We supply steering servos to 1/8 and 1/10 scale car racers and to labs that build small robots. We need a brushless metal gear servo for our catalogue, built in our own milling, turning and gear-hobbing shop.

1. Volume is 5,000 a year. Our finest hob is module 0.3, and we cannot grind bores under 3 mm.
2. It must fit the standard bay: an opening of 42 × 20.5 mm and M4 screws on 48 × 10 mm. The output axis lies 10 mm from the bay's middle, within 1 mm. There is room for 31 mm below the mounting face and 20 mm above it.
3. It takes existing horns: 25-tooth spline of 5.9 mm, hub 3.5 mm deep, M3 centre screw. The load usually acts 25 mm from the axis.
4. Stall torque is 45 kg·cm (4.41 N·m) at 8.4 V, for seconds. Working torque is 15 kg·cm.
5. Speed is 0.10 s per 60° without load at 8.4 V. Travel is 270°, with solid stops beyond it.
6. Play at the horn is no more than 0.5°. With the power off, the horn must turn by hand, so that a knock on a wheel can drive it back.
7. Supply is 6 to 8.4 V, at no more than 5 A. A jammed horn must not burn it out.
8. It has a 300 mm three-wire lead with the usual 2.54 mm plug, and obeys pulses of 500 to 2,500 µs.
9. Mass is no more than 95 g.
10. It is used outdoors on wet, dusty tracks: IP54.
11. Customers must be able to change worn gears with hand tools.

## Design

**What 45 kg·cm does inside a 20 mm body**

At a 25 mm horn, 4.41 N·m is 176 N. Inside, the lever is shorter. An output wheel that fits the body has a pitch radius of about 8 mm, so its teeth carry 4.41 / 0.008 = 550 N. The working torque is a third of that. Two load cases follow: a stall for seconds, which must break nothing, and 1.47 N·m for long periods, which the bearings must bear.

The speed asks for about 100 rpm at the horn. A 16 × 20 mm brushless motor turning at 36,000 rpm with 19 mN·m therefore allows up to 360 to 1. The teeth chosen below make it 333.5. That gives 0.019 × 333.5 = 6.3 N·m before friction, so the train may lose 30 per cent. A motor wound for 32,000 rpm would turn the horn at 96 rpm, too slow even without drag.

**Four spur stages, because three are too wide**

A worm would give the ratio in little space. But a single-start worm of module 0.3 on a 5 mm pitch diameter has a lead angle of 3.4°. At a friction of 0.1 it locks below 5.7°, so the horn could not drive it back. Spur gears can be driven back.

With 1.2 mm walls the gear room is 17.6 mm wide. If an 8:48 first stage were followed by only two more, each would need 7.5 to 1. A 12-tooth pinion of module 0.3 would then need an 89-tooth wheel, 27 mm across. Four stages fit: 8:48, 12:51, 12:51 and 13:40, the last at module 0.4. The largest wheel is 16.5 mm across. The pinions have so few teeth that the hob would undercut them, so they are shifted outward and their wheels inward by the same amount. The centre distances stay standard.

**Gears that turn on standing pins**

The first and third gears share one axis, 10.6 mm from the output. The second gear has its own, 9.45 mm further on. A centre shaft turning with the first gear is the obvious choice, but the last mesh presses on it. The drag would be 550 N × 0.1 × 1.2 mm = 66 mN·m, taken from a first gear that has only 110. The pins therefore stand still and the gears turn on them. The third gear meets the same drag, but with 1.5 N·m to overcome it.

The centre pin is hardened 100Cr6, 2.37 mm thick. With 550 N mid-span over 10.55 mm it sees 550 × 10.55 / 4 / 1.31 mm³ = 1,110 MPa. The second pinion adds 187 N the same way. Even all 737 N mid-span would give 1,490 MPa, and the hardened pin yields near 1,700. Soft steel would bend.

Each compound gear is two pieces, since a hob cannot run out beside a larger wheel. The pinion's teeth continue into a turned-down stub, which is pressed into a broached wheel. These six pieces are 16MnCr5, case-hardened; I estimate 1,150 MPa at the last pinion's roots and 1,470 at the second's, where ISO 6336 allows about 2,100 for a few stalls. The motor pinion carries only 16 N and is brass, bonded on the shaft's flat. The steel pinions' bores are reamed, since we cannot grind them. Hardening and pressing both shift a reamed size, so the third gear's bore is lapped after them, to 0.006 mm of play on the centre pin.

**Output shaft, bearings and stop**

Wheel, shaft, spline and stop peg are one piece of stainless 420, because its end stands out in the wet. It is turned, milled, hobbed, hardened, and ground on the bearing seats and spline tips. The spline is finer than our hobs, so its 25 grooves are half-round flutes made by drilling. The third wheel would hit the 6.7 mm shaft, so it runs in a 5.1 mm neck, 0.27 mm clear of the neck's straight part.

Two 6 × 10 × 2.5 mm ball bearings carry the shaft. The lower one is nested in the output wheel, round a hollow post on the deck. This saves its height and puts it close to the mesh force. At stall it takes 89 per cent of 587 N from the teeth and 107 N from the horn, 630 N in all, against a static rating of 218 N. At working torque it takes 210 N.

The peg meets a rib on the deck at 140° each way, 5° beyond the travel. At stall it takes 4.41 / 0.00625 = 706 N. On the 1.8 × 1.1 mm where they overlap that is 357 MPa at best, and 6061-T6 yields at about 276, so the rib needs a hardened steel face.

**Case: the deck holds every centre**

The heights add up from below: floor 1.2 mm, room under the board 1.8, board 1, motor 20, deck 3.5, gear room 9.55, roof 3.55. The total is 40.6 mm.

All three case pieces are milled from 6061-T6 and anodised. We have the machines, and aluminium carries the motor's heat to the outside. The deck's gear centres are cut in one holding, and so are the top cover's seats, so the axes line up. Ridges with 0.03 mm of play locate the covers. Eight M2 screws stand in solid corner posts, outside the seals.

A 0.6 mm O-ring in each seam is squeezed by a quarter. Another seals the shaft above the upper bearing. A moulded nitrile grommet seals the lead.

**Sensor, board and lead**

A bought potentiometer with a 320° track covers the 280° between stops. Its shaft rises through the hollow post, and its slit blade springs in a slot in the output gear, so the joint adds no play.

The board is four-layer FR4, 35.8 × 15.8 × 1 mm, soldered to the motor's pins. It hangs 0.3 mm above a ledge at each end of the bottom cover, which catches it in a knock. A polyester pad insulates the floor. The controller limits the winding to 8.5 A, which at stall draws 4.5 A from 8.4 V, and cuts the current to a fifth after 3 s of stall, or above 70 °C at the motor. It lowers the limit wherever the servo would draw more than 4.9 A. All this is left to firmware, which this design does not include. The plug bears 5 A for seconds only.

Three 22 AWG wires leave low on the output end. The sensor's wires have enough slack to be plugged in outside the case.

**Assembly and service**

Press the bush and both pins into the deck, and screw the sensor beneath. Slide in motor, board, grommet and lead as one soldered unit, close the bottom, then screw the motor from above. Drop in the first gear, then the second on its shim. Mesh the third gear with the output gear by hand and lower them together, because the third wheel sits in the neck. The top cover goes straight down over the pins.

For new gears, only the four top screws come out. The output gear changes with its lower bearing, the next three gears as pressed pairs. The motor pinion is bonded on, so it changes only with the motor and its soldered board. For the motor, the gears and the bottom cover come off as well.

**Check against the brief**

1. Shop limits: met. No hob is finer than module 0.3, and no bore under 3 mm is ground. Whether the shop can make 5,000 a year, with a lapped bore in each, is to be tested on a first batch.
2. Bay: met for the case and its screws. The body is 40 × 20 mm, 40.7 long over the grommet, and reaches 27.5 mm below the mounting face and 18.2 above. The axis is at 10.4 mm. The lead is to be tested: folded flat past the grommet, its 1.3 mm wires fill the 42 mm opening, so the servo may have to go in tilted, lead first.
3. Horn: met on size, with 4.1 mm of spline exposed and 6 mm of M3 thread. The fit of the fluted spline in existing horns is to be tested.
4. Torque: to be tested. I estimate that three quarters gets through greased gears, giving 4.7 N·m. If friction rises to 0.15 it falls to about 4.1, below target. Working torque is within the bearings' static rating, at 210 N of 218, only if the load acts level with the middle of the spline; a link more than 1 mm higher exceeds it. Temperature is to be tested.
5. Speed: to be tested. The ratio gives 648°/s, or 0.093 s per 60°, before the drag of the gears. The brief needs 100 × 333.5 = 33,350 rpm, so drag may take 2,650 of the motor's 36,000. A stall's 38 W at 8.5 A make 0.53 Ω; without a limit, 8.4 V would drive 16 A through it, for 36 mN·m. Each mN·m of drag therefore costs 1,000 rpm, and the motor can bear 2.6. A winding for 32,000 rpm would give its 19 mN·m at 7.6 A instead of 8.5, but more turns of thinner wire keep the heat of a stall the same. Travel: the gears allow it, with 280° between the stops; the 270° rest on the firmware, with the stops 5° beyond. Solid stops: missed until the rib has its steel face.
6. Play: to be tested. The teeth alone give 0.2°; with all pin and bearing play I estimate 0.6° if the third gear has 0.02 mm on the centre pin. Its lapped bore, and that of every spare, has 0.006 mm. The 0.014 mm saved counts (7.65 + 2.6) / 7.65 = 1.34 times at the output wheel's teeth, because the gear also swings about its mesh with the second pinion. That is 0.019 mm, or 0.13°, and leaves 0.47°, with little to spare. Whether the play keeps within 0.5°, and the gear still turns freely when a stall bends its pin, is to be tested. If the play is too great, the second pinion's bore must be lapped too; its 0.04 mm costs 0.07°. Turning back by hand is to be tested. What a knock puts on the teeth, as it speeds up the rotor, has to be worked out.
7. Supply: to be tested. A stall at 8.4 V draws 4.5 A, but a motor that turns while at the winding's limit would draw more, up to 8.5 A. At 6 V the same 38 W of stall would draw 6.3 A. In both cases the firmware lowers the winding's limit, so that winding current times duty stays within 4.9 A. At 6 V that leaves 29 W, and √(29 / 38) = 0.88 of the stall torque, about 4.1 N·m. Survival of a jam rests on the cut-back and is to be tested.
8. Lead and pulses: lead and plug met, at 300 mm and 2.54 mm; the pulse range lies in firmware, to be tested.
9. Mass: estimated at 80 to 90 g, to be weighed.
10. IP54: to be tested.
11. Gear change: met for the output gear and the three pressed pairs, with a 1.5 mm hexagon key. Missed for the motor pinion, which is bonded to the motor. We sell motor, pinion, board and lead as one spare, which the same key changes, though it will cost far more than a gear. Customers have yet to be asked whether that will do; if not, the pinion needs a fastening they can undo.

The trade-off is life under stall. The lower bearing then carries nearly three times its static rating, and I estimate 2,500 MPa on the flanks of the last two meshes. Repeated stalls will wear both, so gears and bearings are service parts. But one stall can already dent the races, so this stays open: the lower bearing must become one that bears 630 N, such as a bronze ring, at 630 / (6 × 2.5) = 42 MPa. The output wheel's roots at stall, and its flanks at the working torque's 2,500 / √3 = 1,440 MPa, must be checked for 420 before release.

design.py (build123d, millimetres) builds the pieces and their assembly, and ends with product, the parts list, where each made piece names the folder of its shop programs. Its other words: bodies: what moves as one, the first standing still; joins: how the copies of a body hold; joints: a tree, each at 0 in the pose drawn; couples: gears, screws, belts and cables; cables: drawn only; order: each copy with the way it comes from, and how far; show: about six seconds of the product at work; stands: false if it is held, hung or bolted down; mounted: what a wall, door or bench holds; yearly: how many are made in a year; spec: the ratings, loads, sizes and flows of such a product; drives: what moves each axis; tools: tool points with their payload. Part 1 of 2:

FILE: design.py
"""Standard-size brushless servo, 45 kg cm: a milled three-piece case, four spur stages and a 25-tooth output spline."""

import math
from collections import namedtuple

from build123d import *


# Outside of the case; heights from its bottom face
LENGTH, HEIGHT, CORNER_R = 40, 40.6, 1
WIDTH = 20  # standard servo bay
LOWER_SEAM, DECK = 7.7, 27.5  # the upper seam lies level with the gear deck
TOP_CHAMFER, BOTTOM_CHAMFER, SEAM_CHAMFER = 0.7, 0.4, 0.1
BLEND_R = 0.2  # tumbled edges of tabs and notches
TAB_SPAN, TAB_T, TAB_R = 54.4, 3.1, 1.3
MOUNT_PITCH, MOUNT_D, MOUNT_SLOT = (48, 10), 4.4, 2.6  # keyholes of the standard servo bay
BOSS_D, BOSS_H, BOSS_CHAMFER = 13, 1, 0.5
SCREW_INSET, NOTCH_R, NOTCH_EDGE_R = 2.25, 2, 0.75
TOP_NOTCH, BOTTOM_NOTCH = 1.75, 1.9
HEAD_D, HEAD_H, HEAD_R, KNURLS = 3.5, 1.5, 0.3, 30
SCREW_D, SCREW_PITCH, SCREW_HOLE, SCREW_KEY = 2, 0.4, 2.2, 1.5  # M2
TOP_SCREW_L, BOTTOM_SCREW_L, SCREW_TAPPED, SCREW_DRILLED = 16, 10, 5.4, 6.6
OUTPUT_X = 10.4
SPLINE_D, SPLINE_TEETH, SPLINE_L, SPLINE_TIP, SPLINE_CHAMFER = 5.9, 25, 4.3, 45.7, 0.35  # Futaba 25T horn spline
SPLINE_ROOT_D, SPLINE_FLUTE_D = 5.3, 0.65  # half-round flutes as deep and as wide as its vees, which are finer than any hob
HORN_SCREW_D, HORN_PITCH, HORN_TAPPED, HORN_DRILLED = 3, 0.5, 6, 7.5  # M3 for the horn screw

# Walls, spigots and case seals
WALL, POST, ROOM_R = 1.2, 5.3, 3.3  # the corner posts make the room an octagon
SPIGOT_PLAY, SPIGOT_T, RIDGE_H, LIP_H = 0.03, 0.7, 1.4, 1.2
LIP_LEAD_IN = (0.2, 0.3)  # outside and inside
SEAL_CORD, REBATE_W, REBATE_H = 0.6, 0.75, 0.45  # squeezed by a quarter
LEAD_IN, EDGE = 0.3, 0.15  # chamfers of seats, and of small bores and pin ends

# Gear train, 333.5 to 1. The three compound gears turn on two standing pins, and the output can drive them back.
# At stall the last mesh carries 550 N: 1150 MPa at its tooth roots, 1470 at those of the case-hardened second pinion, and 1100 in the centre pin.
Gear = namedtuple("Gear", "module teeth shift face cut", defaults=[0])  # cut: pointed tips are turned back by so much of a module
MOTOR_PINION, FIRST_WHEEL = Gear(0.3, 8, 0.55, 2.3, 0.15), Gear(0.3, 48, -0.55, 1.2)  # the finest hob is module 0.3
FIRST_PINION, SECOND_WHEEL = Gear(0.3, 12, 0.55, 2.2, 0.1), Gear(0.3, 51, -0.55, 1.4)
SECOND_PINION, THIRD_WHEEL = FIRST_PINION._replace(face=2.8), SECOND_WHEEL._replace(face=2.4)
THIRD_PINION, OUTPUT_WHEEL = Gear(0.4, 13, 0.35, 4.5), Gear(0.4, 40, -0.35, 4.2)
PRESSURE_ANGLE, THINNING = 20, 0.01  # each tooth is thinned for backlash
Stub = namedtuple("Stub", "d bore length")  # a pinion's teeth, turned down to d, key it in its wheel's broached bore
FIRST_STUB, THIRD_STUB = Stub(3.9, 3.4, FIRST_WHEEL.face), Stub(5.2, 4.9, THIRD_WHEEL.face)  # the bores clear the fillets that the hob leaves at the roots
SECOND_STUB = FIRST_STUB._replace(length=2.2)  # one broach cuts the first and the second wheel
MOUTH_PLAY = 0.05  # a wheel's countersink opens beyond the stub
PRESS, LIGHT_PRESS = 0.02, 0.012  # interference of made pieces, and of the bearings' outer rings
PUSH_PLAY, BOND_PLAY = 0.01, 0.03  # of the bearings' inner rings, g6; room for retaining compound
LAP_PLAY = 0.006  # of the third gear, which sets the backlash; its bore is lapped after hardening and pressing
CLOSE_PLAY, RUN_PLAY = 0.02, 0.04  # of the bushes; of the faster gears, whose thin stubs close in their wheels
CENTRE_BORE, SECOND_BORE = 2.39, 2.03  # reamed, in the bushes; in the second pinion
CENTRE_PIN_D, SECOND_PIN_D = CENTRE_BORE - CLOSE_PLAY, SECOND_BORE - RUN_PLAY
FIRST_BORE, THIRD_BORE, SMALL_BUSH_BORE = CENTRE_PIN_D + RUN_PLAY, CENTRE_PIN_D + LAP_PLAY, SECOND_PIN_D + CLOSE_PLAY
PIN_SEAT, SECOND_PIN_L = 2, 10  # of the second pin
BUSH_D, BUSH_L, BUSH_FLANGE_D, BUSH_FLANGE_T, BUSH_SEAT = 4, 2.1, 5, 0.3, 2.1
SHIM_D, SHIM_T, GAP = 4, 0.2, 0.3  # GAP lies between a wheel and what it passes
END_PLAY, FLOAT = 0.25, 0.15  # of the gears on their pins, whose sizes add up to 0.17 either way; of the output between its bearings
REAMER_STOCK, REAMER_ROOM = 0.2, 0.5  # a reamed blind hole ends in its drilled pilot
CUP_D, CUP_BORE, PIN_BOSS_D = 9, 6.8, 6.2  # the second wheel is a cup over the pin's boss
CENTRE_X = OUTPUT_X - OUTPUT_WHEEL.module * (OUTPUT_WHEEL.teeth + THIRD_PINION.teeth) / 2
SECOND_X = CENTRE_X - THIRD_WHEEL.module * (THIRD_WHEEL.teeth + SECOND_PINION.teeth) / 2
MOTOR_X = CENTRE_X - FIRST_WHEEL.module * (FIRST_WHEEL.teeth + MOTOR_PINION.teeth) / 2

# Output bearings, seal and stop. The bearings are those of all servos of this size: their static rating of 218 N bears the rated torque,
# and a stall puts up to three times that on the lower one.
Bearing = namedtuple("Bearing", "bore d width")
BEARING = Bearing(6, 10, 2.5)  # MR106 without shields
BEARING_SEAT, JOURNAL_D = BEARING.d - LIGHT_PRESS, BEARING.bore - PUSH_PLAY  # N7 and g6
NECK_D, NECK_R = 5.1, 0.5  # the third wheel runs in a neck of the output shaft
SHOULDER_D, RELIEF_D = 6.7, 9  # each touches one ring only
SHAFT_HOLE, SHAFT_CORD, GLAND_D, GLAND_H, GLAND_LIP = 6.2, 1, 7.7, 1.2, 0.4
TRAVEL, STOP_ANGLE = 135, 140  # to each side of neutral
PEG_R, PEG_L, PEG_W, DECK_R = 6.25, 2.6, 1.8, 1.7  # the stop peg is in one with the output wheel

# Heights above the deck
DECK_T, WELL_DEPTH, WELL_D = 3.5, 1.6, 15.1  # the first wheel lies in a well
COVER_H, CASE_H = HEIGHT - DECK, DECK - LOWER_SEAM
FIRST_Z = BUSH_FLANGE_T - WELL_DEPTH
SECOND_Z = GAP
THIRD_Z = OUTPUT_Z = FIRST_Z + FIRST_STUB.length + FIRST_PINION.face
THIRD_WHEEL_Z = THIRD_Z + THIRD_PINION.face
STACK_TOP = THIRD_WHEEL_Z + THIRD_WHEEL.face
CUP_TOP = STACK_TOP - SECOND_PINION.face
PIN_BOSS_TOP = CUP_TOP - SECOND_STUB.length - SHIM_T
CEILING = STACK_TOP + END_PLAY + BUSH_FLANGE_T
PIN_TOP = CEILING - BUSH_FLANGE_T + BUSH_L
CENTRE_PIN_L = PIN_TOP - FIRST_Z + BUSH_L
CENTRE_FOOT, SECOND_FOOT = BUSH_L - EDGE, PIN_BOSS_TOP + SECOND_PIN_L - PIN_TOP
POST_TOP = OUTPUT_Z + BEARING.width - FLOAT
SEAT_TOP = COVER_H + BOSS_H - GLAND_LIP - GLAND_H
UPPER_Z = SEAT_TOP - BEARING.width

# Heights above the underside of the output wheel
PEG_H, SHAFT_L = OUTPUT_Z - GAP, SPLINE_TIP - DECK - OUTPUT_Z
NECK_TOP = STACK_TOP + END_PLAY + FLOAT - OUTPUT_Z
HUB_H = UPPER_Z - FLOAT - OUTPUT_Z  # the output floats, so that the cover cannot preload its bearings

# Motor and position sensor
MOTOR_D, MOTOR_L, CRADLE_PLAY = 16, 20, 0.05
MOTOR_SHAFT_D, MOTOR_SHAFT_L = 1.5, 3.6
MOTOR_END_D, MOTOR_END_FLAT = 1.2, 0.45  # the shaft's end, in the pinion; the flat is measured from the axis
PILOT_D, PILOT_H, PILOT_PLAY = 6, 1, 0.1  # of motor and sensor alike
PINION_ROOM_D, PINION_ROOM_TOP = 4, 0.4
SMALL_SCREW_D, SMALL_PITCH, SMALL_SCREW_L, SMALL_HOLE, SMALL_HEAD_D, SMALL_SINK = 1.6, 0.35, 4, 1.8, 3, (3.4, 1.7)  # M1.6
MOTOR_SCREW_PITCH, SENSOR_SCREW_PITCH, MOTOR_TAPPED = 10, 13.4, 3
MOTOR_HOLE = 2  # coarse, so that the motor may stay turned as its board lies in the bottom cover
SENSOR_D, SENSOR_H, EAR_T, EAR_W = 10, 5, 1, 3.6
SENSOR_SHAFT_D, SENSOR_HOLE = 3, 3.2
BLADE_T, BLADE_SLIT = 1.9, (0.5, 5)  # the slit blade springs in its slot, without lost motion
SLOT_L, SLOT_W, SLOT_DEPTH = 4.2, 1.85, 4.3  # takes the sensor's blade
SENSOR_TAG_X, SENSOR_TAG_L = 3.4, 1.5
VOID_W, VOID_REACH = 7, 7  # the cradle is open toward the end wall

# Board, lead and plugs
FLOOR, LEDGE, PAD_T = 1.2, 1.9, 0.25
BOARD_T, BOARD_PLAY = 1, 0.2
BOARD_Z = DECK - DECK_T - MOTOR_L - BOARD_T
LEDGE_Z = BOARD_Z - GAP  # the board hangs on the motor's pins; a ledge across each end catches it in a knock
PHASE_X, PHASE_PITCH, PHASE_PIN_D = 5.1, 4.4, 0.8  # from the motor's axis
HALL_X, HALL_PITCH, HALL_PIN_D = -4.5, 1.27, 0.45
PIN_OUT, PIN_PLAY = 1.7, 0.2  # the motor's pins go through the board
WIRE_D, WIRE_WEB, WIRE_X, WIRE_PITCH, WIRE_HOLE = 1.3, 0.5, 13.2, 2.4, 1  # 22 AWG
LEAD_Z, WINDOW_W, WINDOW_R = 10.6, 5.6, 1.5  # the window is open toward the bottom cover
GROMMET_SQUEEZE, GROMMET_LIP, GROMMET_FLANGE_T, GROMMET_NOSE = 0.2, 0.6, 1, 0.7  # a flange on each side of the wall
SOCKET_AT, SOCKET, SOCKET_PITCH = (6, 4.6), (5, 2.9, 4.25), 1  # JST SH
SENSOR_PLUG, SENSOR_PLUG_SEAT, SENSOR_WIRE_D = (4, 1.9, 5), 1.25, 0.6
SLACK_X, SLACK_R, SLACK_Z, SLACK_DROP = 9.5, 6.6, 15.5, 0.6  # 50 of sensor wire lie in a loop over the capacitor
PLUG, PLUG_PITCH, PLUG_KEY = (14, 7.9, 2.6), 2.54, 0.5  # JR receiver plug
BEND_R, COIL_AT, COIL_R, COIL_TURNS = 5.6, (-7, 29), 13, 2.5

CASE_SCREWS = [(sx * (LENGTH / 2 - SCREW_INSET), sy * (WIDTH / 2 - SCREW_INSET)) for sx, sy in ((-1, -1), (1, -1), (1, 1), (-1, 1))]
MOUNT_HOLES = [(sx * MOUNT_PITCH[0] / 2, sy * MOUNT_PITCH[1] / 2) for sx, sy in ((-1, -1), (-1, 1), (1, 1), (1, -1))]
MOTOR_SCREWS = [(MOTOR_X, side * MOTOR_SCREW_PITCH / 2) for side in (-1, 1)]
SENSOR_SCREWS = [(OUTPUT_X, side * SENSOR_SCREW_PITCH / 2) for side in (-1, 1)]
PHASE_PINS = [(PHASE_X, k * PHASE_PITCH) for k in (-1, 0, 1)]
HALL_PINS = [(HALL_X, k * HALL_PITCH) for k in range(-2, 3)]
WIRE_PADS = [(WIRE_X, k * WIRE_PITCH) for k in (-1, 0, 1)]
UP, DOWN = (Align.CENTER, Align.CENTER, Align.MIN), (Align.CENTER, Align.CENTER, Align.MAX)
UNDERSIDE = Plane((0, 0, 0), x_dir=(1, 0, 0), z_dir=(0, 0, -1))  # holes drilled from below


# Gear geometry

def tip_d(gear):
    return gear.module * (gear.teeth + 2 + 2 * gear.shift - 2 * gear.cut)


def tooth_point(gear, radius):
    """The point of a tooth's involute flank at that radius; the tooth stands on +X."""
    pressure, pitch_d = math.radians(PRESSURE_ANGLE), gear.module * gear.teeth
    there = math.acos(min(pitch_d / 2 * math.cos(pressure) / radius, 1))
    thickness = gear.module * (math.pi / 2 + 2 * gear.shift * math.tan(pressure)) - THINNING
    angle = thickness / pitch_d + math.tan(pressure) - pressure - math.tan(there) + there
    return radius * math.cos(angle), radius * math.sin(angle)


def gear_outline(gear):
    root, tip = gear.module * (gear.teeth / 2 + gear.shift - 1.25), tip_d(gear) / 2
    base = gear.module * gear.teeth / 2 * math.cos(math.radians(PRESSURE_ANGLE))
    flank = [tooth_point(gear, base + (tip - base) * share) for share in (0, 0.15, 0.5, 1)]
    with BuildSketch() as tooth:
        with BuildLine():
            Line(tooth_point(gear, root - EDGE), flank[0])
            Spline(flank)
            mirror(about=Plane.XZ)
            ThreePointArc(flank[-1], (tip, 0), (flank[-1][0], -flank[-1][1]))
            x, y = tooth_point(gear, root - EDGE)
            Line((x, y), (x, -y))
        make_face()
    with BuildSketch() as outline:
        Circle(root)
        with PolarLocations(0, gear.teeth):
            add(tooth.sketch)
    return outline.sketch


def socket_outline(pinion, stub):
    """The broach for a pinion's toothed stub: tight by PRESS on the round tips, which centre it, and size on size on the flanks, which key it."""
    with BuildSketch() as outline:
        add(gear_outline(pinion))
        Circle((stub.d - PRESS) / 2, mode=Mode.INTERSECT)
        Circle(stub.bore / 2)
    return outline.sketch


def pinion_bore_corners():
    """The broach for the motor's flatted shaft, loose by BOND_PLAY."""
    radius, flat = (MOTOR_END_D + BOND_PLAY) / 2, MOTOR_END_FLAT + BOND_PLAY / 2
    start = math.acos(flat / radius)
    return [(radius * math.cos(a), radius * math.sin(a)) for a in (start + (math.pi - start) * k / 20 for k in range(41))]


def in_mesh(turn, gear, mate, toward):
    """The angle at which mate, lying that way from gear, meshes with it."""
    return (toward + 180 + (180 - (turn - toward) * gear.teeth) / mate.teeth) % (360 / mate.teeth)


# Outlines of the case

def body_outline():
    with BuildSketch() as outline:
        RectangleRounded(LENGTH, WIDTH, CORNER_R)
    return outline.sketch


def tab_outline():
    with BuildSketch() as outline:
        RectangleRounded(TAB_SPAN, WIDTH, TAB_R)
    return outline.sketch


def notched_outline():
    """The top and bottom faces, with a notch round each screw head."""
    notch = SCREW_INSET + NOTCH_R
    with BuildSketch() as outline:
        Rectangle(LENGTH, WIDTH)
        with GridLocations(LENGTH, WIDTH, 2, 2):
            RectangleRounded(2 * notch, 2 * notch, NOTCH_R, mode=Mode.SUBTRACT)
        fillet([v for v in outline.vertices() if abs(v.X) > LENGTH / 2 - EDGE or abs(v.Y) > WIDTH / 2 - EDGE], NOTCH_EDGE_R)
    return outline.sketch


def room_outline(grow=0, shorter=0):
    """The octagon between walls and corner posts, grown all round, and cut shorter at both ends."""
    with BuildSketch() as outline:
        Rectangle(LENGTH - 2 * (WALL - grow + shorter), WIDTH - 2 * (WALL - grow))
        chamfer(outline.vertices(), POST + grow * (2 - math.sqrt(2)) - shorter)
        fillet(outline.vertices(), ROOM_R + grow)
    return outline.sketch


def deck_outline():
    """The deck inside the ridge, round the bearing post and the rib that stops the peg."""
    half = 180 - STOP_ANGLE
    apex, flank = Vector(OUTPUT_X + PEG_L / 2 / math.sin(math.radians(half)), 0), Vector(WIDTH, 0)
    with BuildSketch() as outline:
        add(room_outline(-SPIGOT_T))
        Polygon(apex, apex + flank.rotate(Axis.Z, -half), apex + flank.rotate(Axis.Z, half), align=None, mode=Mode.SUBTRACT)
        with Locations((OUTPUT_X, 0)):
            Circle(SHOULDER_D / 2, mode=Mode.SUBTRACT)
        flanks = outline.edges().filter_by(GeomType.LINE).filter_by(lambda e: e.center().X > OUTPUT_X and abs(e.center().Y) < SHOULDER_D / 2)
        fillet(flanks.vertices(), DECK_R)
    return outline.sketch


def chamber_outline():
    """The room for sensor and wires, beside the motor's cradle."""
    with BuildSketch() as outline:
        add(room_outline())
        split(bisect_by=Plane.YZ.offset(MOTOR_X))
        with Locations((MOTOR_X, 0)):
            Circle(MOTOR_D / 2 + WALL, mode=Mode.SUBTRACT)
        fillet(outline.vertices().group_by(Axis.X)[0], ROOM_R)
    return outline.sketch


def void_outline():
    with BuildSketch() as outline:
        with Locations((WALL - LENGTH / 2 + VOID_REACH / 2, 0)):
            RectangleRounded(VOID_REACH, VOID_W, ROOM_R)
    return outline.sketch


def window_outline(grow, foot):
    """The lead's window about the lead's axis, grown all round, from the height foot above the seam."""
    with BuildSketch() as outline:
        with Locations((0, LOWER_SEAM + foot - LEAD_Z)):
            Rectangle(WINDOW_W + 2 * grow, LEAD_Z + WINDOW_R + grow - LOWER_SEAM - foot, align=(Align.CENTER, Align.MIN))
        fillet(outline.vertices().group_by(Axis.Y)[-1], WINDOW_R + grow)
    return outline.sketch


def rim(part, z):
    """The outer edges of the largest face at that height."""
    return part.faces().filter_by(Plane.XY).filter_by_position(Axis.Z, z - 0.01, z + 0.01).sort_by(SortBy.AREA)[-1].outer_wire().edges()


# Case

def make_top_cover():
    """Origin: the middle of the seam face."""
    with BuildPart() as cover:
        extrude(tab_outline(), TAB_T)
        chamfer(rim(cover, 0), SEAM_CHAMFER)
        fillet(rim(cover, TAB_T), BLEND_R)
        extrude(Plane.XY.offset(TAB_T - BLEND_R) * body_outline(), COVER_H - TOP_NOTCH - TAB_T + BLEND_R)
        fillet(rim(cover, COVER_H - TOP_NOTCH), BLEND_R)
        extrude(Plane.XY.offset(COVER_H - TOP_NOTCH - BLEND_R) * notched_outline(), TOP_NOTCH + BLEND_R)
        chamfer(rim(cover, COVER_H), TOP_CHAMFER)
        with Locations((OUTPUT_X, 0, COVER_H)):
            Cylinder(BOSS_D / 2, BOSS_H, align=UP)
        chamfer(rim(cover, COVER_H + BOSS_H), BOSS_CHAMFER)
        with BuildSketch():
            with Locations(MOUNT_HOLES):
                Circle(MOUNT_D / 2)
            with GridLocations(TAB_SPAN, MOUNT_PITCH[1], 2, 2):
                Rectangle(TAB_SPAN - MOUNT_PITCH[0], MOUNT_SLOT)
            with Locations(CASE_SCREWS):
                Circle(SCREW_HOLE / 2)
        extrude(amount=COVER_H, mode=Mode.SUBTRACT)
        extrude(room_outline(), CEILING, mode=Mode.SUBTRACT)
        extrude(room_outline(REBATE_W), REBATE_H, mode=Mode.SUBTRACT)
        with Locations(UNDERSIDE.offset(-CEILING)):
            with Locations((OUTPUT_X, 0)):  # bearing seat, seal gland and shaft hole
                CounterSinkHole(BEARING_SEAT / 2, BEARING_SEAT / 2 + LEAD_IN, SEAT_TOP - CEILING, 90)
                CounterBoreHole(SHAFT_HOLE / 2, GLAND_D / 2, SEAT_TOP - CEILING + GLAND_H, COVER_H)
            with Locations((CENTRE_X, 0), (SECOND_X, 0)):
                CounterSinkHole(BUSH_D / 2, BUSH_D / 2 + EDGE, BUSH_SEAT, 90)
                Hole((BUSH_D - REAMER_STOCK) / 2, BUSH_SEAT + REAMER_ROOM)
    return cover.part


def make_middle_case():
    """Origin: the middle of the gear deck."""
    with BuildPart() as case:
        extrude(body_outline(), -CASE_H)
        chamfer(rim(case, 0) + rim(case, -CASE_H), SEAM_CHAMFER)
        extrude(room_outline(-SPIGOT_PLAY), RIDGE_H)
        chamfer(rim(case, RIDGE_H), LEAD_IN)
        extrude(deck_outline(), RIDGE_H, mode=Mode.SUBTRACT)
        with Locations((OUTPUT_X, 0)):  # post of the lower bearing
            Cylinder(SHOULDER_D / 2, OUTPUT_Z, align=UP)
            Cylinder(JOURNAL_D / 2, POST_TOP, align=UP)
        chamfer(rim(case, POST_TOP), LEAD_IN)
        with Locations((SECOND_X, 0)):
            Cylinder(PIN_BOSS_D / 2, PIN_BOSS_TOP, align=UP)
        with Locations((CENTRE_X, 0, -WELL_DEPTH)):  # the well runs up through the pin's boss and the post's shoulder, so that the first wheel drops in
            Cylinder(WELL_D / 2, CEILING, align=UP, mode=Mode.SUBTRACT)
            CounterSinkHole(BUSH_D / 2, BUSH_D / 2 + EDGE, BUSH_SEAT, 90)
            Cylinder((BUSH_D - REAMER_STOCK) / 2, BUSH_SEAT + REAMER_ROOM, align=DOWN, mode=Mode.SUBTRACT)
        with Locations((SECOND_X, 0, PIN_BOSS_TOP)):  # the pin stops on the end of the reamed length
            CounterSinkHole(PIN_SEAT / 2, PIN_SEAT / 2 + EDGE, SECOND_FOOT, 90)
            Hole((PIN_SEAT - 2 * REAMER_STOCK) / 2, PIN_BOSS_TOP)
        with Locations((OUTPUT_X, 0)):
            Hole(SENSOR_HOLE / 2, POST_TOP)
        with Locations(MOTOR_SCREWS):
            Cylinder(SMALL_SINK[0] / 2, SMALL_SINK[1], align=DOWN, mode=Mode.SUBTRACT)
            Cylinder(MOTOR_HOLE / 2, DECK_T, align=DOWN, mode=Mode.SUBTRACT)
        with Locations(SENSOR_SCREWS):
            Hole(SMALL_SCREW_D / 2, DECK_T)
        underside = Plane.XY.offset(-CASE_H)
        extrude(underside * room_outline(REBATE_W), REBATE_H, mode=Mode.SUBTRACT)
        extrude(underside * room_outline(), LIP_H + GAP, mode=Mode.SUBTRACT)
        extrude(underside * chamber_outline(), CASE_H - DECK_T, mode=Mode.SUBTRACT)
        extrude(underside * void_outline(), CASE_H - DECK_T, mode=Mode.SUBTRACT)
        cradle = (MOTOR_D + CRADLE_PLAY) / 2
        with Locations(Plane((MOTOR_X, 0, LIP_H + GAP - CASE_H), z_dir=(0, 0, -1))):
            CounterSinkHole(cradle, cradle + LEAD_IN, CASE_H - DECK_T - LIP_H - GAP, 90)
        with Locations((MOTOR_X, 0, -DECK_T), (OUTPUT_X, 0, -DECK_T)):
            Cylinder((PILOT_D + PILOT_PLAY) / 2, PILOT_H + PILOT_PLAY, align=UP, mode=Mode.SUBTRACT)
        with Locations((MOTOR_X, 0, -DECK_T)):  # the pinion's room breaks into the well
            Cylinder(PINION_ROOM_D / 2, DECK_T + PINION_ROOM_TOP, align=UP, mode=Mode.SUBTRACT)
        with Locations((0, 0, 0), (0, 0, -CASE_H)):
            with Locations(CASE_SCREWS):
                Hole(SCREW_D / 2, SCREW_TAPPED)
                Hole((SCREW_D - SCREW_PITCH) / 2, SCREW_DRILLED)
        extrude(Plane((LENGTH / 2, 0, LEAD_Z - DECK), x_dir=(0, 1, 0), z_dir=(1, 0, 0)) * window_outline(0, 0), -2 * WALL, mode=Mode.SUBTRACT)
    return case.part


def make_bottom_cover():
    with BuildPart() as cover:
        extrude(Plane.XY.offset(BOTTOM_NOTCH) * body_outline(), LOWER_SEAM - BOTTOM_NOTCH)
        chamfer(rim(cover, LOWER_SEAM), SEAM_CHAMFER)
        fillet(rim(cover, BOTTOM_NOTCH), BLEND_R)
        extrude(notched_outline(), BOTTOM_NOTCH + BLEND_R)
        chamfer(rim(cover, 0), BOTTOM_CHAMFER)
        extrude(Plane.XY.offset(LOWER_SEAM) * room_outline(-SPIGOT_PLAY), LIP_H)
        chamfer(rim(cover, LOWER_SEAM + LIP_H), LIP_LEAD_IN[0])
        extrude(Plane.XY.offset(LEDGE_Z) * room_outline(-SPIGOT_T), LOWER_SEAM, mode=Mode.SUBTRACT)
        chamfer(cover.faces().sort_by(Axis.Z)[-1].inner_wires()[0].edges(), LIP_LEAD_IN[1])  # steers the board in
        extrude(Plane.XY.offset(FLOOR) * room_outline(-SPIGOT_T, LEDGE), LEDGE_Z - FLOOR, mode=Mode.SUBTRACT)  # leaves a ledge under each end of the board
        with Locations(CASE_SCREWS):
            Hole(SCREW_HOLE / 2)
    return cover.part


# Gears

def peg_outline():
    with BuildSketch() as outline:
        with Locations((-PEG_R, 0)):
            SlotOverall(PEG_L, PEG_W, rotation=90)
    return outline.sketch


def make_output_gear():
    """Origin: the underside of the wheel. The stop peg hangs on -X."""
    with BuildPart() as gear:
        Cylinder(SHOULDER_D / 2, HUB_H, align=UP)
        Cylinder(JOURNAL_D / 2, SHAFT_L - SPLINE_L, align=UP)
        Cylinder(SPLINE_D / 2, SHAFT_L, align=UP)
        chamfer(rim(gear, SHAFT_L), SPLINE_CHAMFER)
        with BuildSketch(Plane.XZ):
            with Locations((NECK_D / 2, OUTPUT_WHEEL.face)):
                RectangleRounded(NECK_D, NECK_TOP - OUTPUT_WHEEL.face, NECK_R, align=Align.MIN)
        revolve(axis=Axis.Z, mode=Mode.SUBTRACT)
        with BuildSketch(Plane.XY.offset(SHAFT_L)):
            with PolarLocations((SPLINE_ROOT_D + SPLINE_FLUTE_D) / 2, SPLINE_TEETH):
                Circle(SPLINE_FLUTE_D / 2)
        extrude(amount=-SPLINE_L, mode=Mode.SUBTRACT)
        extrude(gear_outline(OUTPUT_WHEEL), OUTPUT_WHEEL.face)
        with Locations((0, 0, SHAFT_L)):
            CounterSinkHole(HORN_SCREW_D / 2, HORN_SCREW_D / 2 + EDGE, HORN_TAPPED, 90)
            Hole((HORN_SCREW_D - HORN_PITCH) / 2, HORN_DRILLED)
        with Locations(UNDERSIDE):
            CounterBoreHole(RELIEF_D / 2, BEARING_SEAT / 2, BEARING.width, BEARING.width + GAP)
        chamfer(gear.faces().sort_by(Axis.Z)[0].inner_wires()[0].edges(), LEAD_IN)
        extrude(peg_outline(), -PEG_H)
        with BuildSketch():
            SlotOverall(SLOT_L, SLOT_W)
        extrude(amount=SLOT_DEPTH, mode=Mode.SUBTRACT)
    return gear.part


def bored_pinion(pinion, stub, bore):
    """Teeth over the whole length, turned down at the lower end for the wheel. Origin: the end of the stub."""
    length, stub_r, tip_r = pinion.face + stub.length, stub.d / 2, tip_d(pinion) / 2 + EDGE
    with BuildPart() as part:
        extrude(gear_outline(pinion), length)
        with BuildSketch(Plane.XZ):
            Polygon((stub_r - LEAD_IN, 0), (tip_r, 0), (tip_r, stub.length), (stub_r, stub.length), (stub_r, LEAD_IN), align=None)
        revolve(axis=Axis.Z, mode=Mode.SUBTRACT)
        with Locations(Plane.XY.offset(length), UNDERSIDE):
            CounterSinkHole(bore / 2, bore / 2 + EDGE, length, 90)
    return part.part


def stub_socket(pinion, stub):
    """What the broach and its countersink take out of a wheel; the cone centres the stub before the teeth meet. Origin: the mouth."""
    with BuildPart() as socket:
        extrude(socket_outline(pinion, stub), -stub.length)
        Cone(stub.d / 2 - LEAD_IN, stub.d / 2 + MOUTH_PLAY, LEAD_IN + MOUTH_PLAY, align=DOWN)
    return socket.part


def broached_wheel(wheel, pinion, stub):
    """The stub enters from above."""
    with BuildPart() as part:
        extrude(gear_outline(wheel), wheel.face)
        with Locations((0, 0, wheel.face)):
            add(stub_socket(pinion, stub), mode=Mode.SUBTRACT)
    return part.part


def standing_pin(d, length, seat, foot):
    """Origin: the end of the foot, which is pressed into its seat."""
    with BuildPart() as pin:
        Cylinder(d / 2, length, align=UP)
        Cylinder((seat + PRESS) / 2, foot, align=UP)
        chamfer(rim(pin, 0) + rim(pin, length), EDGE)
    return pin.part


def make_centre_pin():
    return standing_pin(CENTRE_PIN_D, CENTRE_PIN_L, CENTRE_BORE, CENTRE_FOOT)


def make_second_pin():
    return standing_pin(SECOND_PIN_D, SECOND_PIN_L, PIN_SEAT, SECOND_FOOT)


def make_first_wheel():
    return broached_wheel(FIRST_WHEEL, FIRST_PINION, FIRST_STUB)


def make_first_pinion():
    return bored_pinion(FIRST_PINION, FIRST_STUB, FIRST_BORE)


def make_second_wheel():
    height = CUP_TOP - SECOND_Z
    with BuildPart() as wheel:
        extrude(gear_outline(SECOND_WHEEL), SECOND_WHEEL.face)
        Cylinder(CUP_D / 2, height, align=UP)
        chamfer(rim(wheel, height), LEAD_IN)
        Cylinder(CUP_BORE / 2, height - SECOND_STUB.length, align=UP, mode=Mode.SUBTRACT)
        with Locations((0, 0, height)):
            add(stub_socket(SECOND_PINION, SECOND_STUB), mode=Mode.SUBTRACT)
    return wheel.part


def make_second_pinion():
    return bored_pinion(SECOND_PINION, SECOND_STUB, SECOND_BORE)


def make_third_wheel():
    return broached_wheel(THIRD_WHEEL, THIRD_PINION, THIRD_STUB)


def make_third_pinion():
    return bored_pinion(THIRD_PINION, THIRD_STUB, THIRD_BORE)


def make_motor_pinion():
    with BuildPart() as pinion:
        with BuildSketch():
            add(gear_outline(MOTOR_PINION))
            Polygon(*pinion_bore_corners(), align=None, mode=Mode.SUBTRACT)
        extrude(amount=MOTOR_PINION.face)
    return pinion.part


def flanged_bush(bore):
    """Origin: the face of the flange that bears on the case; the sleeve points to -Z."""
    with BuildPart() as bush:
        Cylinder(BUSH_FLANGE_D / 2, BUSH_FLANGE_T, align=UP)
        Cylinder((BUSH_D + PRESS) / 2, BUSH_L - BUSH_FLANGE_T, align=DOWN)
        chamfer(rim(bush, BUSH_FLANGE_T - BUSH_L), EDGE)
        with Locations((0, 0, BUSH_FLANGE_T)):
            CounterSinkHole(bore / 2, bore / 2 + EDGE, BUSH_L, 90)
    return bush.part


def make_bush():
    return flanged_bush(CENTRE_BORE)


def make_small_bush():
    return flanged_bush(SMALL_BUSH_BORE)


# Board, pad and grommet

def make_board():
    with BuildPart() as board:
        extrude(room_outline(-SPIGOT_T - BOARD_PLAY), BOARD_T)
        with Locations((MOTOR_X, 0)):
            with Locations(PHASE_PINS):
                Hole((PHASE_PIN_D + PIN_PLAY) / 2)
            with Locations(HALL_PINS):
                Hole((HALL_PIN_D + PIN_PLAY) / 2)
        with Locations(WIRE_PADS):
            Hole(WIRE_HOLE / 2)
    return board.part


def make_insulating_pad():
    with BuildPart() as pad:
        extrude(room_outline(-SPIGOT_T - GAP, LEDGE), PAD_T)
    return pad.part


def ribbon_outline():
    """The lead's section: three wires and the webs between them."""
    with BuildSketch() as outline:
        Rectangle(2 * WIRE_D, WIRE_WEB)
        with GridLocations(WIRE_D, 0, 3, 1):
            Circle(WIRE_D / 2)
    return outline.sketch


def make_grommet():
    """Slides into its window with the wall between its flanges; its foot bears on the bottom cover and on the case seal.
    Origin: on the lead's axis, in the face that bears on the inside of the wall; the wires run along Z."""
    with BuildPart() as grommet:
        extrude(window_outline(GROMMET_LIP, LIP_H + GAP), -GROMMET_FLANGE_T)
        extrude(window_outline(GROMMET_SQUEEZE, REBATE_H - GROMMET_SQUEEZE), REBATE_W)
        extrude(Plane.XY.offset(REBATE_W) * window_outline(GROMMET_SQUEEZE, -GROMMET_SQUEEZE), WALL - REBATE_W)
        extrude(Plane.XY.offset(WALL) * window_outline(GROMMET_LIP, -GROMMET_SQUEEZE), GROMMET_NOSE)
        chamfer(rim(grommet, WALL + GROMMET_NOSE), LEAD_IN)
        extrude(ribbon_outline(), WALL + GROMMET_NOSE, both=True, mode=Mode.SUBTRACT)
    return grommet.part


# Bought parts

def make_motor():
    """Origin: the front face. Phase and Hall pins stand out of the plastic rear cap."""
    with BuildPart() as motor:
        Cylinder(MOTOR_D / 2, MOTOR_L, align=DOWN)
        chamfer(rim(motor, 0) + rim(motor, -MOTOR_L), LEAD_IN)
        Cylinder(PILOT_D / 2, PILOT_H, align=UP)
        chamfer(rim(motor, PILOT_H), EDGE)
        with GridLocations(0, MOTOR_SCREW_PITCH, 1, 2):
            Hole(SMALL_SCREW_D / 2, MOTOR_TAPPED)
        Hole(MOTOR_SHAFT_D / 2 + 0.02)
        with Locations((0, 0, -MOTOR_L / 2)):
            Cylinder(3.7, 13.2, mode=Mode.SUBTRACT)
        with BuildSketch(Plane.XY.offset(-MOTOR_L)):
            with Locations(PHASE_PINS):
                Circle(PHASE_PIN_D / 2)
            with Locations(HALL_PINS):
                Circle(HALL_PIN_D / 2)
        extrude(amount=-PIN_OUT)
    return motor.part


def make_motor_rotor():
    with BuildPart() as rotor:
        with Locations((0, 0, MOTOR_SHAFT_L - MOTOR_PINION.face)):  # the pinion stops on this shoulder
            Cylinder(MOTOR_SHAFT_D / 2, MOTOR_SHAFT_L - MOTOR_PINION.face + MOTOR_L - GAP, align=DOWN)
            Cylinder(MOTOR_END_D / 2, MOTOR_PINION.face, align=UP)
        chamfer(rim(rotor, MOTOR_SHAFT_L), EDGE)
        with Locations((MOTOR_END_FLAT, 0, MOTOR_SHAFT_L)):
            Box(MOTOR_END_D, MOTOR_END_D, MOTOR_PINION.face, align=(Align.MIN, Align.CENTER, Align.MAX), mode=Mode.SUBTRACT)
        with Locations((0, 0, -MOTOR_L / 2)):
            Cylinder(3.5, 13)
    return rotor.part


def make_sensor():
    """The potentiometer's body. Origin: the face that bears on the deck."""
    with BuildPart() as sensor:
        Cylinder(SENSOR_D / 2, SENSOR_H, align=DOWN)
        fillet(rim(sensor, -SENSOR_H), LEAD_IN)
        with BuildSketch():
            SlotCenterToCenter(SENSOR_SCREW_PITCH, EAR_W, rotation=90)
            with GridLocations(0, SENSOR_SCREW_PITCH, 1, 2):
                Circle(SMALL_HOLE / 2, mode=Mode.SUBTRACT)
        extrude(amount=-EAR_T)
        Cylinder(PILOT_D / 2, PILOT_H, align=UP)
        chamfer(rim(sensor, PILOT_H), EDGE)
        Hole(SENSOR_SHAFT_D / 2 + 0.02, SENSOR_H - 1)
        with Locations((0, 0, -SENSOR_H / 2)):
            Cylinder(3.6, 1.2, mode=Mode.SUBTRACT)
        with Locations((SENSOR_TAG_X, 0, -SENSOR_H)):
            with GridLocations(0, 2 * SOCKET_PITCH, 1, 3):
                Box(0.3, 1, SENSOR_TAG_L, align=DOWN)
    return sensor.part


def make_sensor_shaft():
    top = DECK_T + OUTPUT_Z + SLOT_DEPTH - FLOAT
    with BuildPart() as shaft:
        with Locations((0, 0, top)):
            Cylinder(SENSOR_SHAFT_D / 2, top + SENSOR_H - 1.2, align=DOWN)
            with GridLocations(0, BLADE_T + SENSOR_SHAFT_D, 1, 2):
                Box(SENSOR_SHAFT_D, SENSOR_SHAFT_D, SLOT_DEPTH - BEARING.width, align=DOWN, mode=Mode.SUBTRACT)
            chamfer(rim(shaft, top), EDGE)
            Box(SENSOR_SHAFT_D, *BLADE_SLIT, align=DOWN, mode=Mode.SUBTRACT)
        with Locations((0, 0, -SENSOR_H / 2)):
            Cylinder(3.4, 1)
    return shaft.part


def make_inner_ring(bearing):
    with BuildPart() as ring:
        Cylinder(bearing.bore / 2 + (bearing.d - bearing.bore) / 7, bearing.width, align=UP)
        Hole(bearing.bore / 2)
    return ring.part


def make_outer_ring(bearing):
    """With balls and cage as one ring that lies back from the faces"""
    race = (bearing.d - bearing.bore) / 7
    with BuildPart() as ring:
        Cylinder(bearing.d / 2, bearing.width, align=UP)
        chamfer(ring.edges().filter_by(GeomType.CIRCLE), 0.1)
        with Locations((0, 0, 0), (0, 0, bearing.width)):
            Hole(bearing.d / 2 - race, EDGE)
        Hole(bearing.bore / 2 + race + 0.01)
    return ring.part


def make_shim(bore):
    with BuildPart() as shim:
        Cylinder(SHIM_D / 2, SHIM_T, align=UP)
        Hole(bore / 2 + 0.05)
    return shim.part


def make_screw(d, length, head_d, head_h, knurled=False):
    """A socket cap screw. Origin: the face that bears."""
    with BuildPart() as screw:
        Cylinder(head_d / 2, head_h, align=UP)
        fillet(rim(screw, head_h), HEAD_R)
        fillet(rim(screw, 0), HEAD_R if knurled else EDGE)
        if knurled:  # a band from the plain rim at the bearing face up to the top
            with Locations((0, 0, HEAD_R)), PolarLocations(head_d / 2, KNURLS):
                Box(0.13, 0.13, head_h - HEAD_R, rotation=(0, 0, 45), align=UP, mode=Mode.SUBTRACT)
        Cylinder(d / 2, length, align=DOWN)
        chamfer(rim(screw, -length), d / 8)
        with BuildSketch(Plane.XY.offset(head_h)):
            RegularPolygon(SCREW_KEY / 2, 6, major_radius=False)
        extrude(amount=-0.6 * head_h, mode=Mode.SUBTRACT)
    return screw.part


def make_case_seal():
    """An O-ring, as it lies stretched round a spigot. Origin: its middle plane."""
    path = room_outline(SEAL_CORD / 2 - SPIGOT_PLAY).wire()
    with BuildPart() as seal:
        with BuildSketch(Plane(path @ 0, z_dir=path % 0)):
            Circle(SEAL_CORD / 2)
        sweep(path=path)
    return seal.part


def make_shaft_seal():
    with BuildPart() as seal:
        Torus((BEARING.bore + SHAFT_CORD) / 2, SHAFT_CORD / 2)
    return seal.part


def keyed_outline(width, depth):
    with BuildSketch() as outline:
        Rectangle(width, depth)
        chamfer(outline.vertices().group_by(Axis.Y)[0], PLUG_KEY)
    return outline.sketch


def make_sensor_socket():
    with BuildPart() as socket:
        Box(*SOCKET, align=UP)
        extrude(Plane.XY.offset(SENSOR_PLUG_SEAT) * keyed_outline(SENSOR_PLUG[0] - PRESS, SENSOR_PLUG[1]), SOCKET[2], mode=Mode.SUBTRACT)  # grips the plug by its sides
    return socket.part


def make_sensor_plug():
    with BuildPart() as plug:
        extrude(keyed_outline(*SENSOR_PLUG[:2]), SENSOR_PLUG[2])
        with Locations((0, 0, SENSOR_PLUG[2])):
            Box(SOCKET[0], SENSOR_PLUG[1], 1, align=DOWN)
    return plug.part


def make_lead_plug():
    """Origin: under the end at which the wires enter; the contacts open toward +X."""
    length, width, height = PLUG
    with BuildPart() as plug:
        Box(length, width, height, align=(Align.MIN, Align.CENTER, Align.MIN))
        chamfer(plug.edges().filter_by(Axis.X).group_by(Axis.Z)[0], PLUG_KEY)
        with GridLocations(0, PLUG_PITCH, 1, 3):
            with Locations((length, 0, height / 2)):
                Box(8, 1, 1, mode=Mode.SUBTRACT)
            with Locations((0.55 * length, 0, height)):
                Box(3, 1.4, 0.8, mode=Mode.SUBTRACT)
    return plug.part


# Wiring

def lead_way(k):
    """Wire k (-1, 0, 1) of the lead: up from its pad, out through the grommet, round behind the case and through the coil to the plug."""
    y, outside, (cx, cy) = k * WIRE_D, LENGTH / 2 + GROMMET_NOSE, COIL_AT
    bend, radius, quarters = BEND_R - y, COIL_R - y, round(4 * COIL_TURNS)
    way = [((*WIRE_PADS[k + 1], BOARD_Z + BOARD_T), (0, 0, 1)), ((WIRE_X, 1.6 * y, LEAD_Z - 4.6), (0, -0.15 * k, 1)),
           ((LENGTH / 2 - WALL - GROMMET_FLANGE_T, y, LEAD_Z), (1, 0, 0)), ((outside, y, LEAD_Z), (1, 0, 0)),
           ((outside + bend, BEND_R, LEAD_Z), (0, 1, 0)), ((cx + COIL_R + BEND_R - 0.7 * y, cy - 0.7 * y, LEAD_Z), (-1, 1, 0))]
    for q in range(quarters + 1):
        turn, z = math.radians(90 * (q + 1)), PLUG[2] / 2 + (quarters - q) * (WIRE_D + GAP) / 4
        way.append(((cx + radius * math.cos(turn), cy + radius * math.sin(turn), z), (-math.sin(turn), math.cos(turn), 0)))
    way.append(((PLUG_AT[0], PLUG_AT[1] + k * PLUG_PITCH, PLUG[2] / 2), (1, 0, 0)))
    return [["case", list(point), list(heading)] for point, heading in way]


def sensor_way(k):
    """Wire k (-1, 0, 1) from the potentiometer's tag, once round the chamber, to its plug, which so reaches the board outside the case."""
    tag = (OUTPUT_X + SENSOR_TAG_X, 2 * k * SOCKET_PITCH, DECK - DECK_T - SENSOR_H - SENSOR_TAG_L)
    plug = (SOCKET_AT[0] - k * SOCKET_PITCH, SOCKET_AT[1], BOARD_Z + BOARD_T + SENSOR_PLUG_SEAT + SENSOR_PLUG[2])
    radius = SLACK_R + k * (SENSOR_WIRE_D + 0.1)
    way = [(tag, (0, 0, -1)), ((OUTPUT_X, tag[1], SLACK_Z), (-1, 0, 0))]
    for q, turn in enumerate(map(math.radians, (200, 270, 360, 435))):
        way.append(((SLACK_X + radius * math.cos(turn), radius * math.sin(turn), SLACK_Z - q * SLACK_DROP), (-math.sin(turn), math.cos(turn), 0)))
    way.append((plug, (0, 0, -1)))
    return [["case", list(point), list(heading)] for point, heading in way]


PLUG_AT = (COIL_AT[0] + COIL_R, COIL_AT[1] - COIL_R)
THIRD_TURN = in_mesh(0, OUTPUT_WHEEL, THIRD_PINION, 180)
SECOND_TURN = in_mesh(THIRD_TURN, THIRD_WHEEL, SECOND_PINION, 180)
FIRST_TURN = in_mesh(SECOND_TURN, SECOND_WHEEL, FIRST_PINION, 0)
MOTOR_TURN = in_mesh(FIRST_TURN, FIRST_WHEEL, MOTOR_PINION, 180)


def on_deck(x, z, turn=0, y=0, flipped=False):
    return Location((x, y, DECK + z), (180 * flipped, 0, turn))

if __name__ == "__main__":
    bush, case_seal = make_bush(), make_case_seal()
    inner_ring, outer_ring = make_inner_ring(BEARING), make_outer_ring(BEARING)
    top_screw = make_screw(SCREW_D, TOP_SCREW_L, HEAD_D, HEAD_H)
    bottom_screw = make_screw(SCREW_D, BOTTOM_SCREW_L, HEAD_D, HEAD_H, knurled=True)
    small_screw = make_screw(SMALL_SCREW_D, SMALL_SCREW_L, SMALL_HEAD_D, SMALL_SCREW_D)
    assembly = Compound(children=[
        on_deck(0, 0) * make_middle_case(),  # Middle case-1
        on_deck(0, 0) * make_top_cover(),  # Top cover-1
        Location() * make_bottom_cover(),  # Bottom cover-1
        *[on_deck(x, COVER_H - TOP_NOTCH, y=y) * top_screw for x, y in CASE_SCREWS],  # Top screw
        *[Location((x, y, BOTTOM_NOTCH), (180, 0, 0)) * bottom_screw for x, y in CASE_SCREWS],  # Bottom screw
        *[Location((0, 0, seam + REBATE_H / 2)) * case_seal for seam in (DECK, LOWER_SEAM)],  # Case seal
        on_deck(OUTPUT_X, OUTPUT_Z) * make_output_gear(),  # Output gear-1
        on_deck(OUTPUT_X, UPPER_Z) * inner_ring,  # Upper bearing inner ring-1
        on_deck(OUTPUT_X, UPPER_Z) * outer_ring,  # Upper bearing outer ring-1
        on_deck(OUTPUT_X, OUTPUT_Z) * inner_ring,  # Lower bearing inner ring-1
        on_deck(OUTPUT_X, OUTPUT_Z) * outer_ring,  # Lower bearing outer ring-1
        on_deck(OUTPUT_X, SEAT_TOP + GLAND_H / 2) * make_shaft_seal(),  # Shaft seal-1
        on_deck(CENTRE_X, STACK_TOP, -THIRD_TURN, flipped=True) * make_third_pinion(),  # Third pinion-1
        on_deck(CENTRE_X, STACK_TOP, -THIRD_TURN, flipped=True) * make_third_wheel(),  # Third wheel-1
        on_deck(SECOND_X, CUP_TOP - SECOND_STUB.length, SECOND_TURN) * make_second_pinion(),  # Second pinion-1
        on_deck(SECOND_X, SECOND_Z, SECOND_TURN) * make_second_wheel(),  # Second wheel-1
        on_deck(CENTRE_X, FIRST_Z, FIRST_TURN) * make_first_pinion(),  # First pinion-1
        on_deck(CENTRE_X, FIRST_Z, FIRST_TURN) * make_first_wheel(),  # First wheel-1
        on_deck(CENTRE_X, PIN_TOP - CENTRE_PIN_L) * make_centre_pin(),  # Centre pin-1
        on_deck(SECOND_X, PIN_TOP - SECOND_PIN_L) * make_second_pin(),  # Second pin-1
        on_deck(CENTRE_X, -WELL_DEPTH) * bush,  # Bush-1
        on_deck(CENTRE_X, CEILING, flipped=True) * bush,  # Bush-2
        on_deck(SECOND_X, CEILING, flipped=True) * make_small_bush(),  # Small bush-1
        on_deck(SECOND_X, PIN_BOSS_TOP) * make_shim(PIN_SEAT),  # Shim-1
        on_deck(MOTOR_X, -DECK_T) * make_motor(),  # Motor-1
        on_deck(MOTOR_X, -DECK_T, MOTOR_TURN) * make_motor_rotor(),  # Motor rotor-1
        on_deck(MOTOR_X, MOTOR_SHAFT_L - MOTOR_PINION.face - DECK_T, MOTOR_TURN) * make_motor_pinion(),  # Motor pinion-1
        *[on_deck(x, -SMALL_SINK[1], y=y) * small_screw for x, y in MOTOR_SCREWS],  # Small screw
        on_deck(OUTPUT_X, -DECK_T) * make_sensor(),  # Potentiometer-1
        on_deck(OUTPUT_X, -DECK_T) * make_sensor_shaft(),  # Potentiometer shaft-1
        *[on_deck(x, -DECK_T - EAR_T, y=y, flipped=True) * small_screw for x, y in SENSOR_SCREWS],  # Small screw
        Location((0, 0, BOARD_Z)) * make_board(),  # Control board-1
        Location((*SOCKET_AT, BOARD_Z + BOARD_T)) * make_sensor_socket(),  # Sensor socket-1
        Location((*SOCKET_AT, BOARD_Z + BOARD_T + SENSOR_PLUG_SEAT)) * make_sensor_plug(),  # Sensor plug-1
        Location((0, 0, FLOOR)) * make_insulating_pad(),  # Insulating pad-1
        Location(Plane((LENGTH / 2 - WALL, 0, LEAD_Z), x_dir=(0, 1, 0), z_dir=(1, 0, 0))) * make_grommet(),  # Grommet-1
        Location((*PLUG_AT, 0)) * make_lead_plug(),  # Lead plug-1
    ])


def screw_thread(length):
    return [{"male": True, "d": SCREW_D, "pitch": SCREW_PITCH, "from": [0, 0, 0], "to": [0, 0, -length]}]


def hinge(name, x, z, **more):
    return {"name": name, "type": "hinge", "on": "case", "moves": name, "at": [x, 0, DECK + z], "axis": [0, 0, 1], **more}


def put(*copies, side=1, travel=15):
    return {"put": list(copies), "from": [0, 0, side], "travel": travel}


def group(name, first, *steps):
    return {"group": name, "steps": [{"put": first}, *steps]}


CASE_ALLOY, GEAR_STEEL, PIN_STEEL, ANODISED = "aluminium 6061-T6", "case-hardening steel 16MnCr5", "bearing steel 100Cr6", "black anodised aluminium"
MOTOR = {"bought": "brushless servo motor 16 x 20, 8.4 V, 36000 rpm, 19 mN m at 8.5 A, Hall sensors, solder pins, shaft end 1.2 with a flat", "material": "steel", "finish": "nickel steel"}
SENSOR = {"bought": "servo potentiometer 5k linear, 320 degrees, 3 mm shaft with a slit blade"}
MR106 = {"bought": "ball bearing MR106 C3, open, 6 x 10 x 2.5", "material": "bearing steel 100Cr6", "finish": "ground steel"}
RATIO = math.prod(wheel.teeth / pinion.teeth for pinion, wheel in ((MOTOR_PINION, FIRST_WHEEL), (FIRST_PINION, SECOND_WHEEL), (SECOND_PINION, THIRD_WHEEL), (THIRD_PINION, OUTPUT_WHEEL)))
STALL_TORQUE = 4.41  # N m, as sold. Greased, at a friction of 0.1, teeth pass 0.91 and pins 0.82: 19 mN m x 333.5 x 0.75 = 4.7
SPEED = round(6 * 36000 / RATIO)  # degrees a second: 0.093 s for 60 degrees, before the drag of the gears
RATED_TORQUE, HORN = STALL_TORQUE / 3, 25

product = {
    "name": "45 kg brushless servo",
    "yearly": 5000,
    "pieces": {
        "Middle case": {"folder": "middle_case", "material": CASE_ALLOY, "finish": ANODISED},
        "Top cover": {"folder": "top_cover", "material": CASE_ALLOY, "finish": ANODISED},
        "Bottom cover": {"folder": "bottom_cover", "material": CASE_ALLOY, "finish": ANODISED},
        "Output gear": {"folder": "output_gear", "material": "stainless steel 420", "finish": "stainless steel"},
        "Third pinion": {"folder": "third_pinion", "material": GEAR_STEEL, "finish": "steel"},
        "Third wheel": {"folder": "third_wheel", "material": GEAR_STEEL, "finish": "steel"},
        "Second pinion": {"folder": "second_pinion", "material": GEAR_STEEL, "finish": "steel"},
        "Second wheel": {"folder": "second_wheel", "material": GEAR_STEEL, "finish": "steel"},
        "Centre pin": {"folder": "centre_pin", "material": PIN_STEEL, "finish": "steel"},
        "Second pin": {"folder": "second_pin", "material": PIN_STEEL, "finish": "steel"},
        "First pinion": {"folder": "first_pinion", "material": GEAR_STEEL, "finish": "steel"},
        "First wheel": {"folder": "first_wheel", "material": GEAR_STEEL, "finish": "steel"},
        "Motor pinion": {"folder": "motor_pinion", "material": "brass C360", "finish": "brass"},
        "Bush": {"folder": "bush", "material": "phosphor bronze", "finish": "bronze"},
        "Small bush": {"folder": "small_bush", "material": "phosphor bronze", "finish": "bronze"},
        "Control board": {"folder": "control_board", "material": "FR4", "finish": "green"},
        "Insulating pad": {"folder": "insulating_pad", "material": "PET", "finish": "white plastic"},
        "Grommet": {"folder": "grommet", "material": "rubber NBR", "finish": "black rubber"},
        "Motor": {**MOTOR, "grams": 16.5, "threads": [{"male": False, "d": SMALL_SCREW_D, "pitch": SMALL_PITCH, "from": [0, y, 0], "to": [0, y, -MOTOR_TAPPED]} for _, y in MOTOR_SCREWS]},
        "Motor rotor": {**MOTOR, "grams": 4},
        "Potentiometer": {**SENSOR, "material": "PBT-GF30", "finish": "dark green plastic", "grams": 0.9},
        "Potentiometer shaft": {**SENSOR, "material": "brass", "finish": "brass", "grams": 0.8},
        "Upper bearing inner ring": {**MR106, "grams": 0.2},
        "Upper bearing outer ring": {**MR106, "grams": 0.35},
        "Lower bearing inner ring": {**MR106, "grams": 0.2},
        "Lower bearing outer ring": {**MR106, "grams": 0.35},
        "Shim": {"bought": "shim ring 2 x 4 x 0.2, hardened steel", "material": "spring steel", "finish": "ground steel"},
        "Top screw": {"bought": "socket cap screw M2 x 16, small head 3.5 x 1.5, stainless, with locking patch", "material": "stainless steel 304", "finish": "stainless steel", "threads": screw_thread(TOP_SCREW_L)},
        "Bottom screw": {"bought": "socket cap screw M2 x 10, small knurled head 3.5 x 1.5, stainless, with locking patch", "material": "stainless steel 304", "finish": "stainless steel", "threads": screw_thread(BOTTOM_SCREW_L)},
        "Small screw": {"bought": "ISO4762 M1.6x4"},  # set with medium threadlocker
        "Case seal": {"bought": "O-ring 30 x 0.6, NBR 70", "material": "rubber NBR", "finish": "red rubber"},
        "Shaft seal": {"bought": "ORING 6x1", "material": "rubber NBR"},
        "Sensor socket": {"bought": "JST SH socket BM03B-SRSS-TB, 3 ways, 1 A", "material": "PA6", "finish": "white plastic", "grams": 0.08},
        "Sensor plug": {"bought": "JST SH plug SHR-03V-S, 3 ways, keyed, 1 A", "material": "PBT-GF30", "finish": "white plastic", "grams": 0.05},
        "Lead plug": {"bought": "JR servo plug, 3 ways, keyed, 3 A, 5 A for seconds, on 300 mm of 22 AWG lead", "material": "PA6", "finish": "black plastic", "grams": 0.5},
    },
    "bodies": {
        "case": ["Middle case-1"],
        "output": ["Output gear-1", "Upper bearing inner ring-1", "Lower bearing outer ring-1", "Potentiometer shaft-1"],
        "third gear": ["Third pinion-1", "Third wheel-1"],
        "second gear": ["Second pinion-1", "Second wheel-1"],
        "first gear": ["First pinion-1", "First wheel-1"],
        "rotor": ["Motor rotor-1", "Motor pinion-1"],
    },
    "joins": [
        ["Third pinion-1", "Third wheel-1", "press"],
        ["Second pinion-1", "Second wheel-1", "press"],
        ["First pinion-1", "First wheel-1", "press"],
        ["Motor pinion-1", "Motor rotor-1", "glue"],  # retaining compound; the flat carries the torque
        ["Upper bearing outer ring-1", "Top cover-1", "press"],  # both inner rings are a push fit, so that cover and output gear lift off
        ["Lower bearing outer ring-1", "Output gear-1", "press"],
        ["Centre pin-1", "Bush-1", "press"],  # both pins stand still; the cover's bushes slip over their tops
        ["Second pin-1", "Middle case-1", "press"],
        ["Bush-1", "Middle case-1", "press"],
        ["Bush-2", "Top cover-1", "press"],
        ["Small bush-1", "Top cover-1", "press"],
        ["Grommet-1", "Middle case-1", "press"],  # the lead is bonded into it, and its flanges take pull and push; a cable has no join
        ["Control board-1", "Motor-1", "solder"],
        ["Sensor socket-1", "Control board-1", "solder"],
        ["Sensor plug-1", "Sensor socket-1", "press"],  # a friction lock, pulled apart by hand
        ["Insulating pad-1", "Bottom cover-1", "glue"],  # its own adhesive back
    ],
    "joints": [
        hinge("output", OUTPUT_X, UPPER_Z, range=[-TRAVEL, TRAVEL]),  # the controller's; the peg meets the deck's rib at STOP_ANGLE
        hinge("third gear", CENTRE_X, THIRD_WHEEL_Z),
        hinge("second gear", SECOND_X, CUP_TOP),
        hinge("first gear", CENTRE_X, FIRST_Z),
        hinge("rotor", MOTOR_X, -DECK_T),
    ],
    "couples": [
        {"follows": "third gear", "drive": "output", "ratio": -OUTPUT_WHEEL.teeth / THIRD_PINION.teeth, "between": ["Third pinion-1", "Output gear-1"]},
        {"follows": "second gear", "drive": "third gear", "ratio": -THIRD_WHEEL.teeth / SECOND_PINION.teeth, "between": ["Second pinion-1", "Third wheel-1"]},
        {"follows": "first gear", "drive": "second gear", "ratio": -SECOND_WHEEL.teeth / FIRST_PINION.teeth, "between": ["First pinion-1", "Second wheel-1"]},
        {"follows": "rotor", "drive": "first gear", "ratio": -FIRST_WHEEL.teeth / MOTOR_PINION.teeth, "between": ["Motor pinion-1", "First wheel-1"]},
    ],
    "drives": [{"joint": "output", "by": ["Motor-1", "Motor rotor-1"], "rated": RATED_TORQUE, "peak": STALL_TORQUE, "speed": SPEED, "brake": False}],
    "tools": [{"on": "Output gear-1", "at": [OUTPUT_X, 0, SPLINE_TIP], "payload_kg": 6}],
    # Rails: 6 to 8.4 V from the receiver, by the red and brown wires to J1, 0.3 A running and 4.5 A at stall;
    #   3.3 V, 20 mA, from the regulator U2 for controller, current amplifier, Hall sensors and potentiometer.
    # Motor: half bridges Q1 to Q6 (15 A parts), limited to 8.5 A, or to what draws 4.9 A from the supply, through the shunt R1 and its amplifier U3; its three phase pins are soldered into the board at M1.
    # Hall sensors: five more pins at M1, to the controller U1. Potentiometer: three wires to the socket J2, to U1's converter.
    # Heat: the thermistor R14 is bedded against the motor's can. The current falls to a fifth after 3 s of stall, or above 70 C.
    # Command: the orange wire to J1, to U1's timer. There is no brake and no stop button: the host cuts the supply.
    # Travel, commutation and the stall limit lie in U1's firmware, which is loaded at TP1 and is no part of this design
    "cables": [
        *[{"d": WIRE_D, "finish": f"{colour} plastic", "through": lead_way(k)} for k, colour in zip((-1, 0, 1), ("brown", "red", "orange"))],
        *[{"d": SENSOR_WIRE_D, "finish": f"{colour} plastic", "through": sensor_way(k)} for k, colour in zip((-1, 0, 1), ("black", "white", "red"))],
    ],
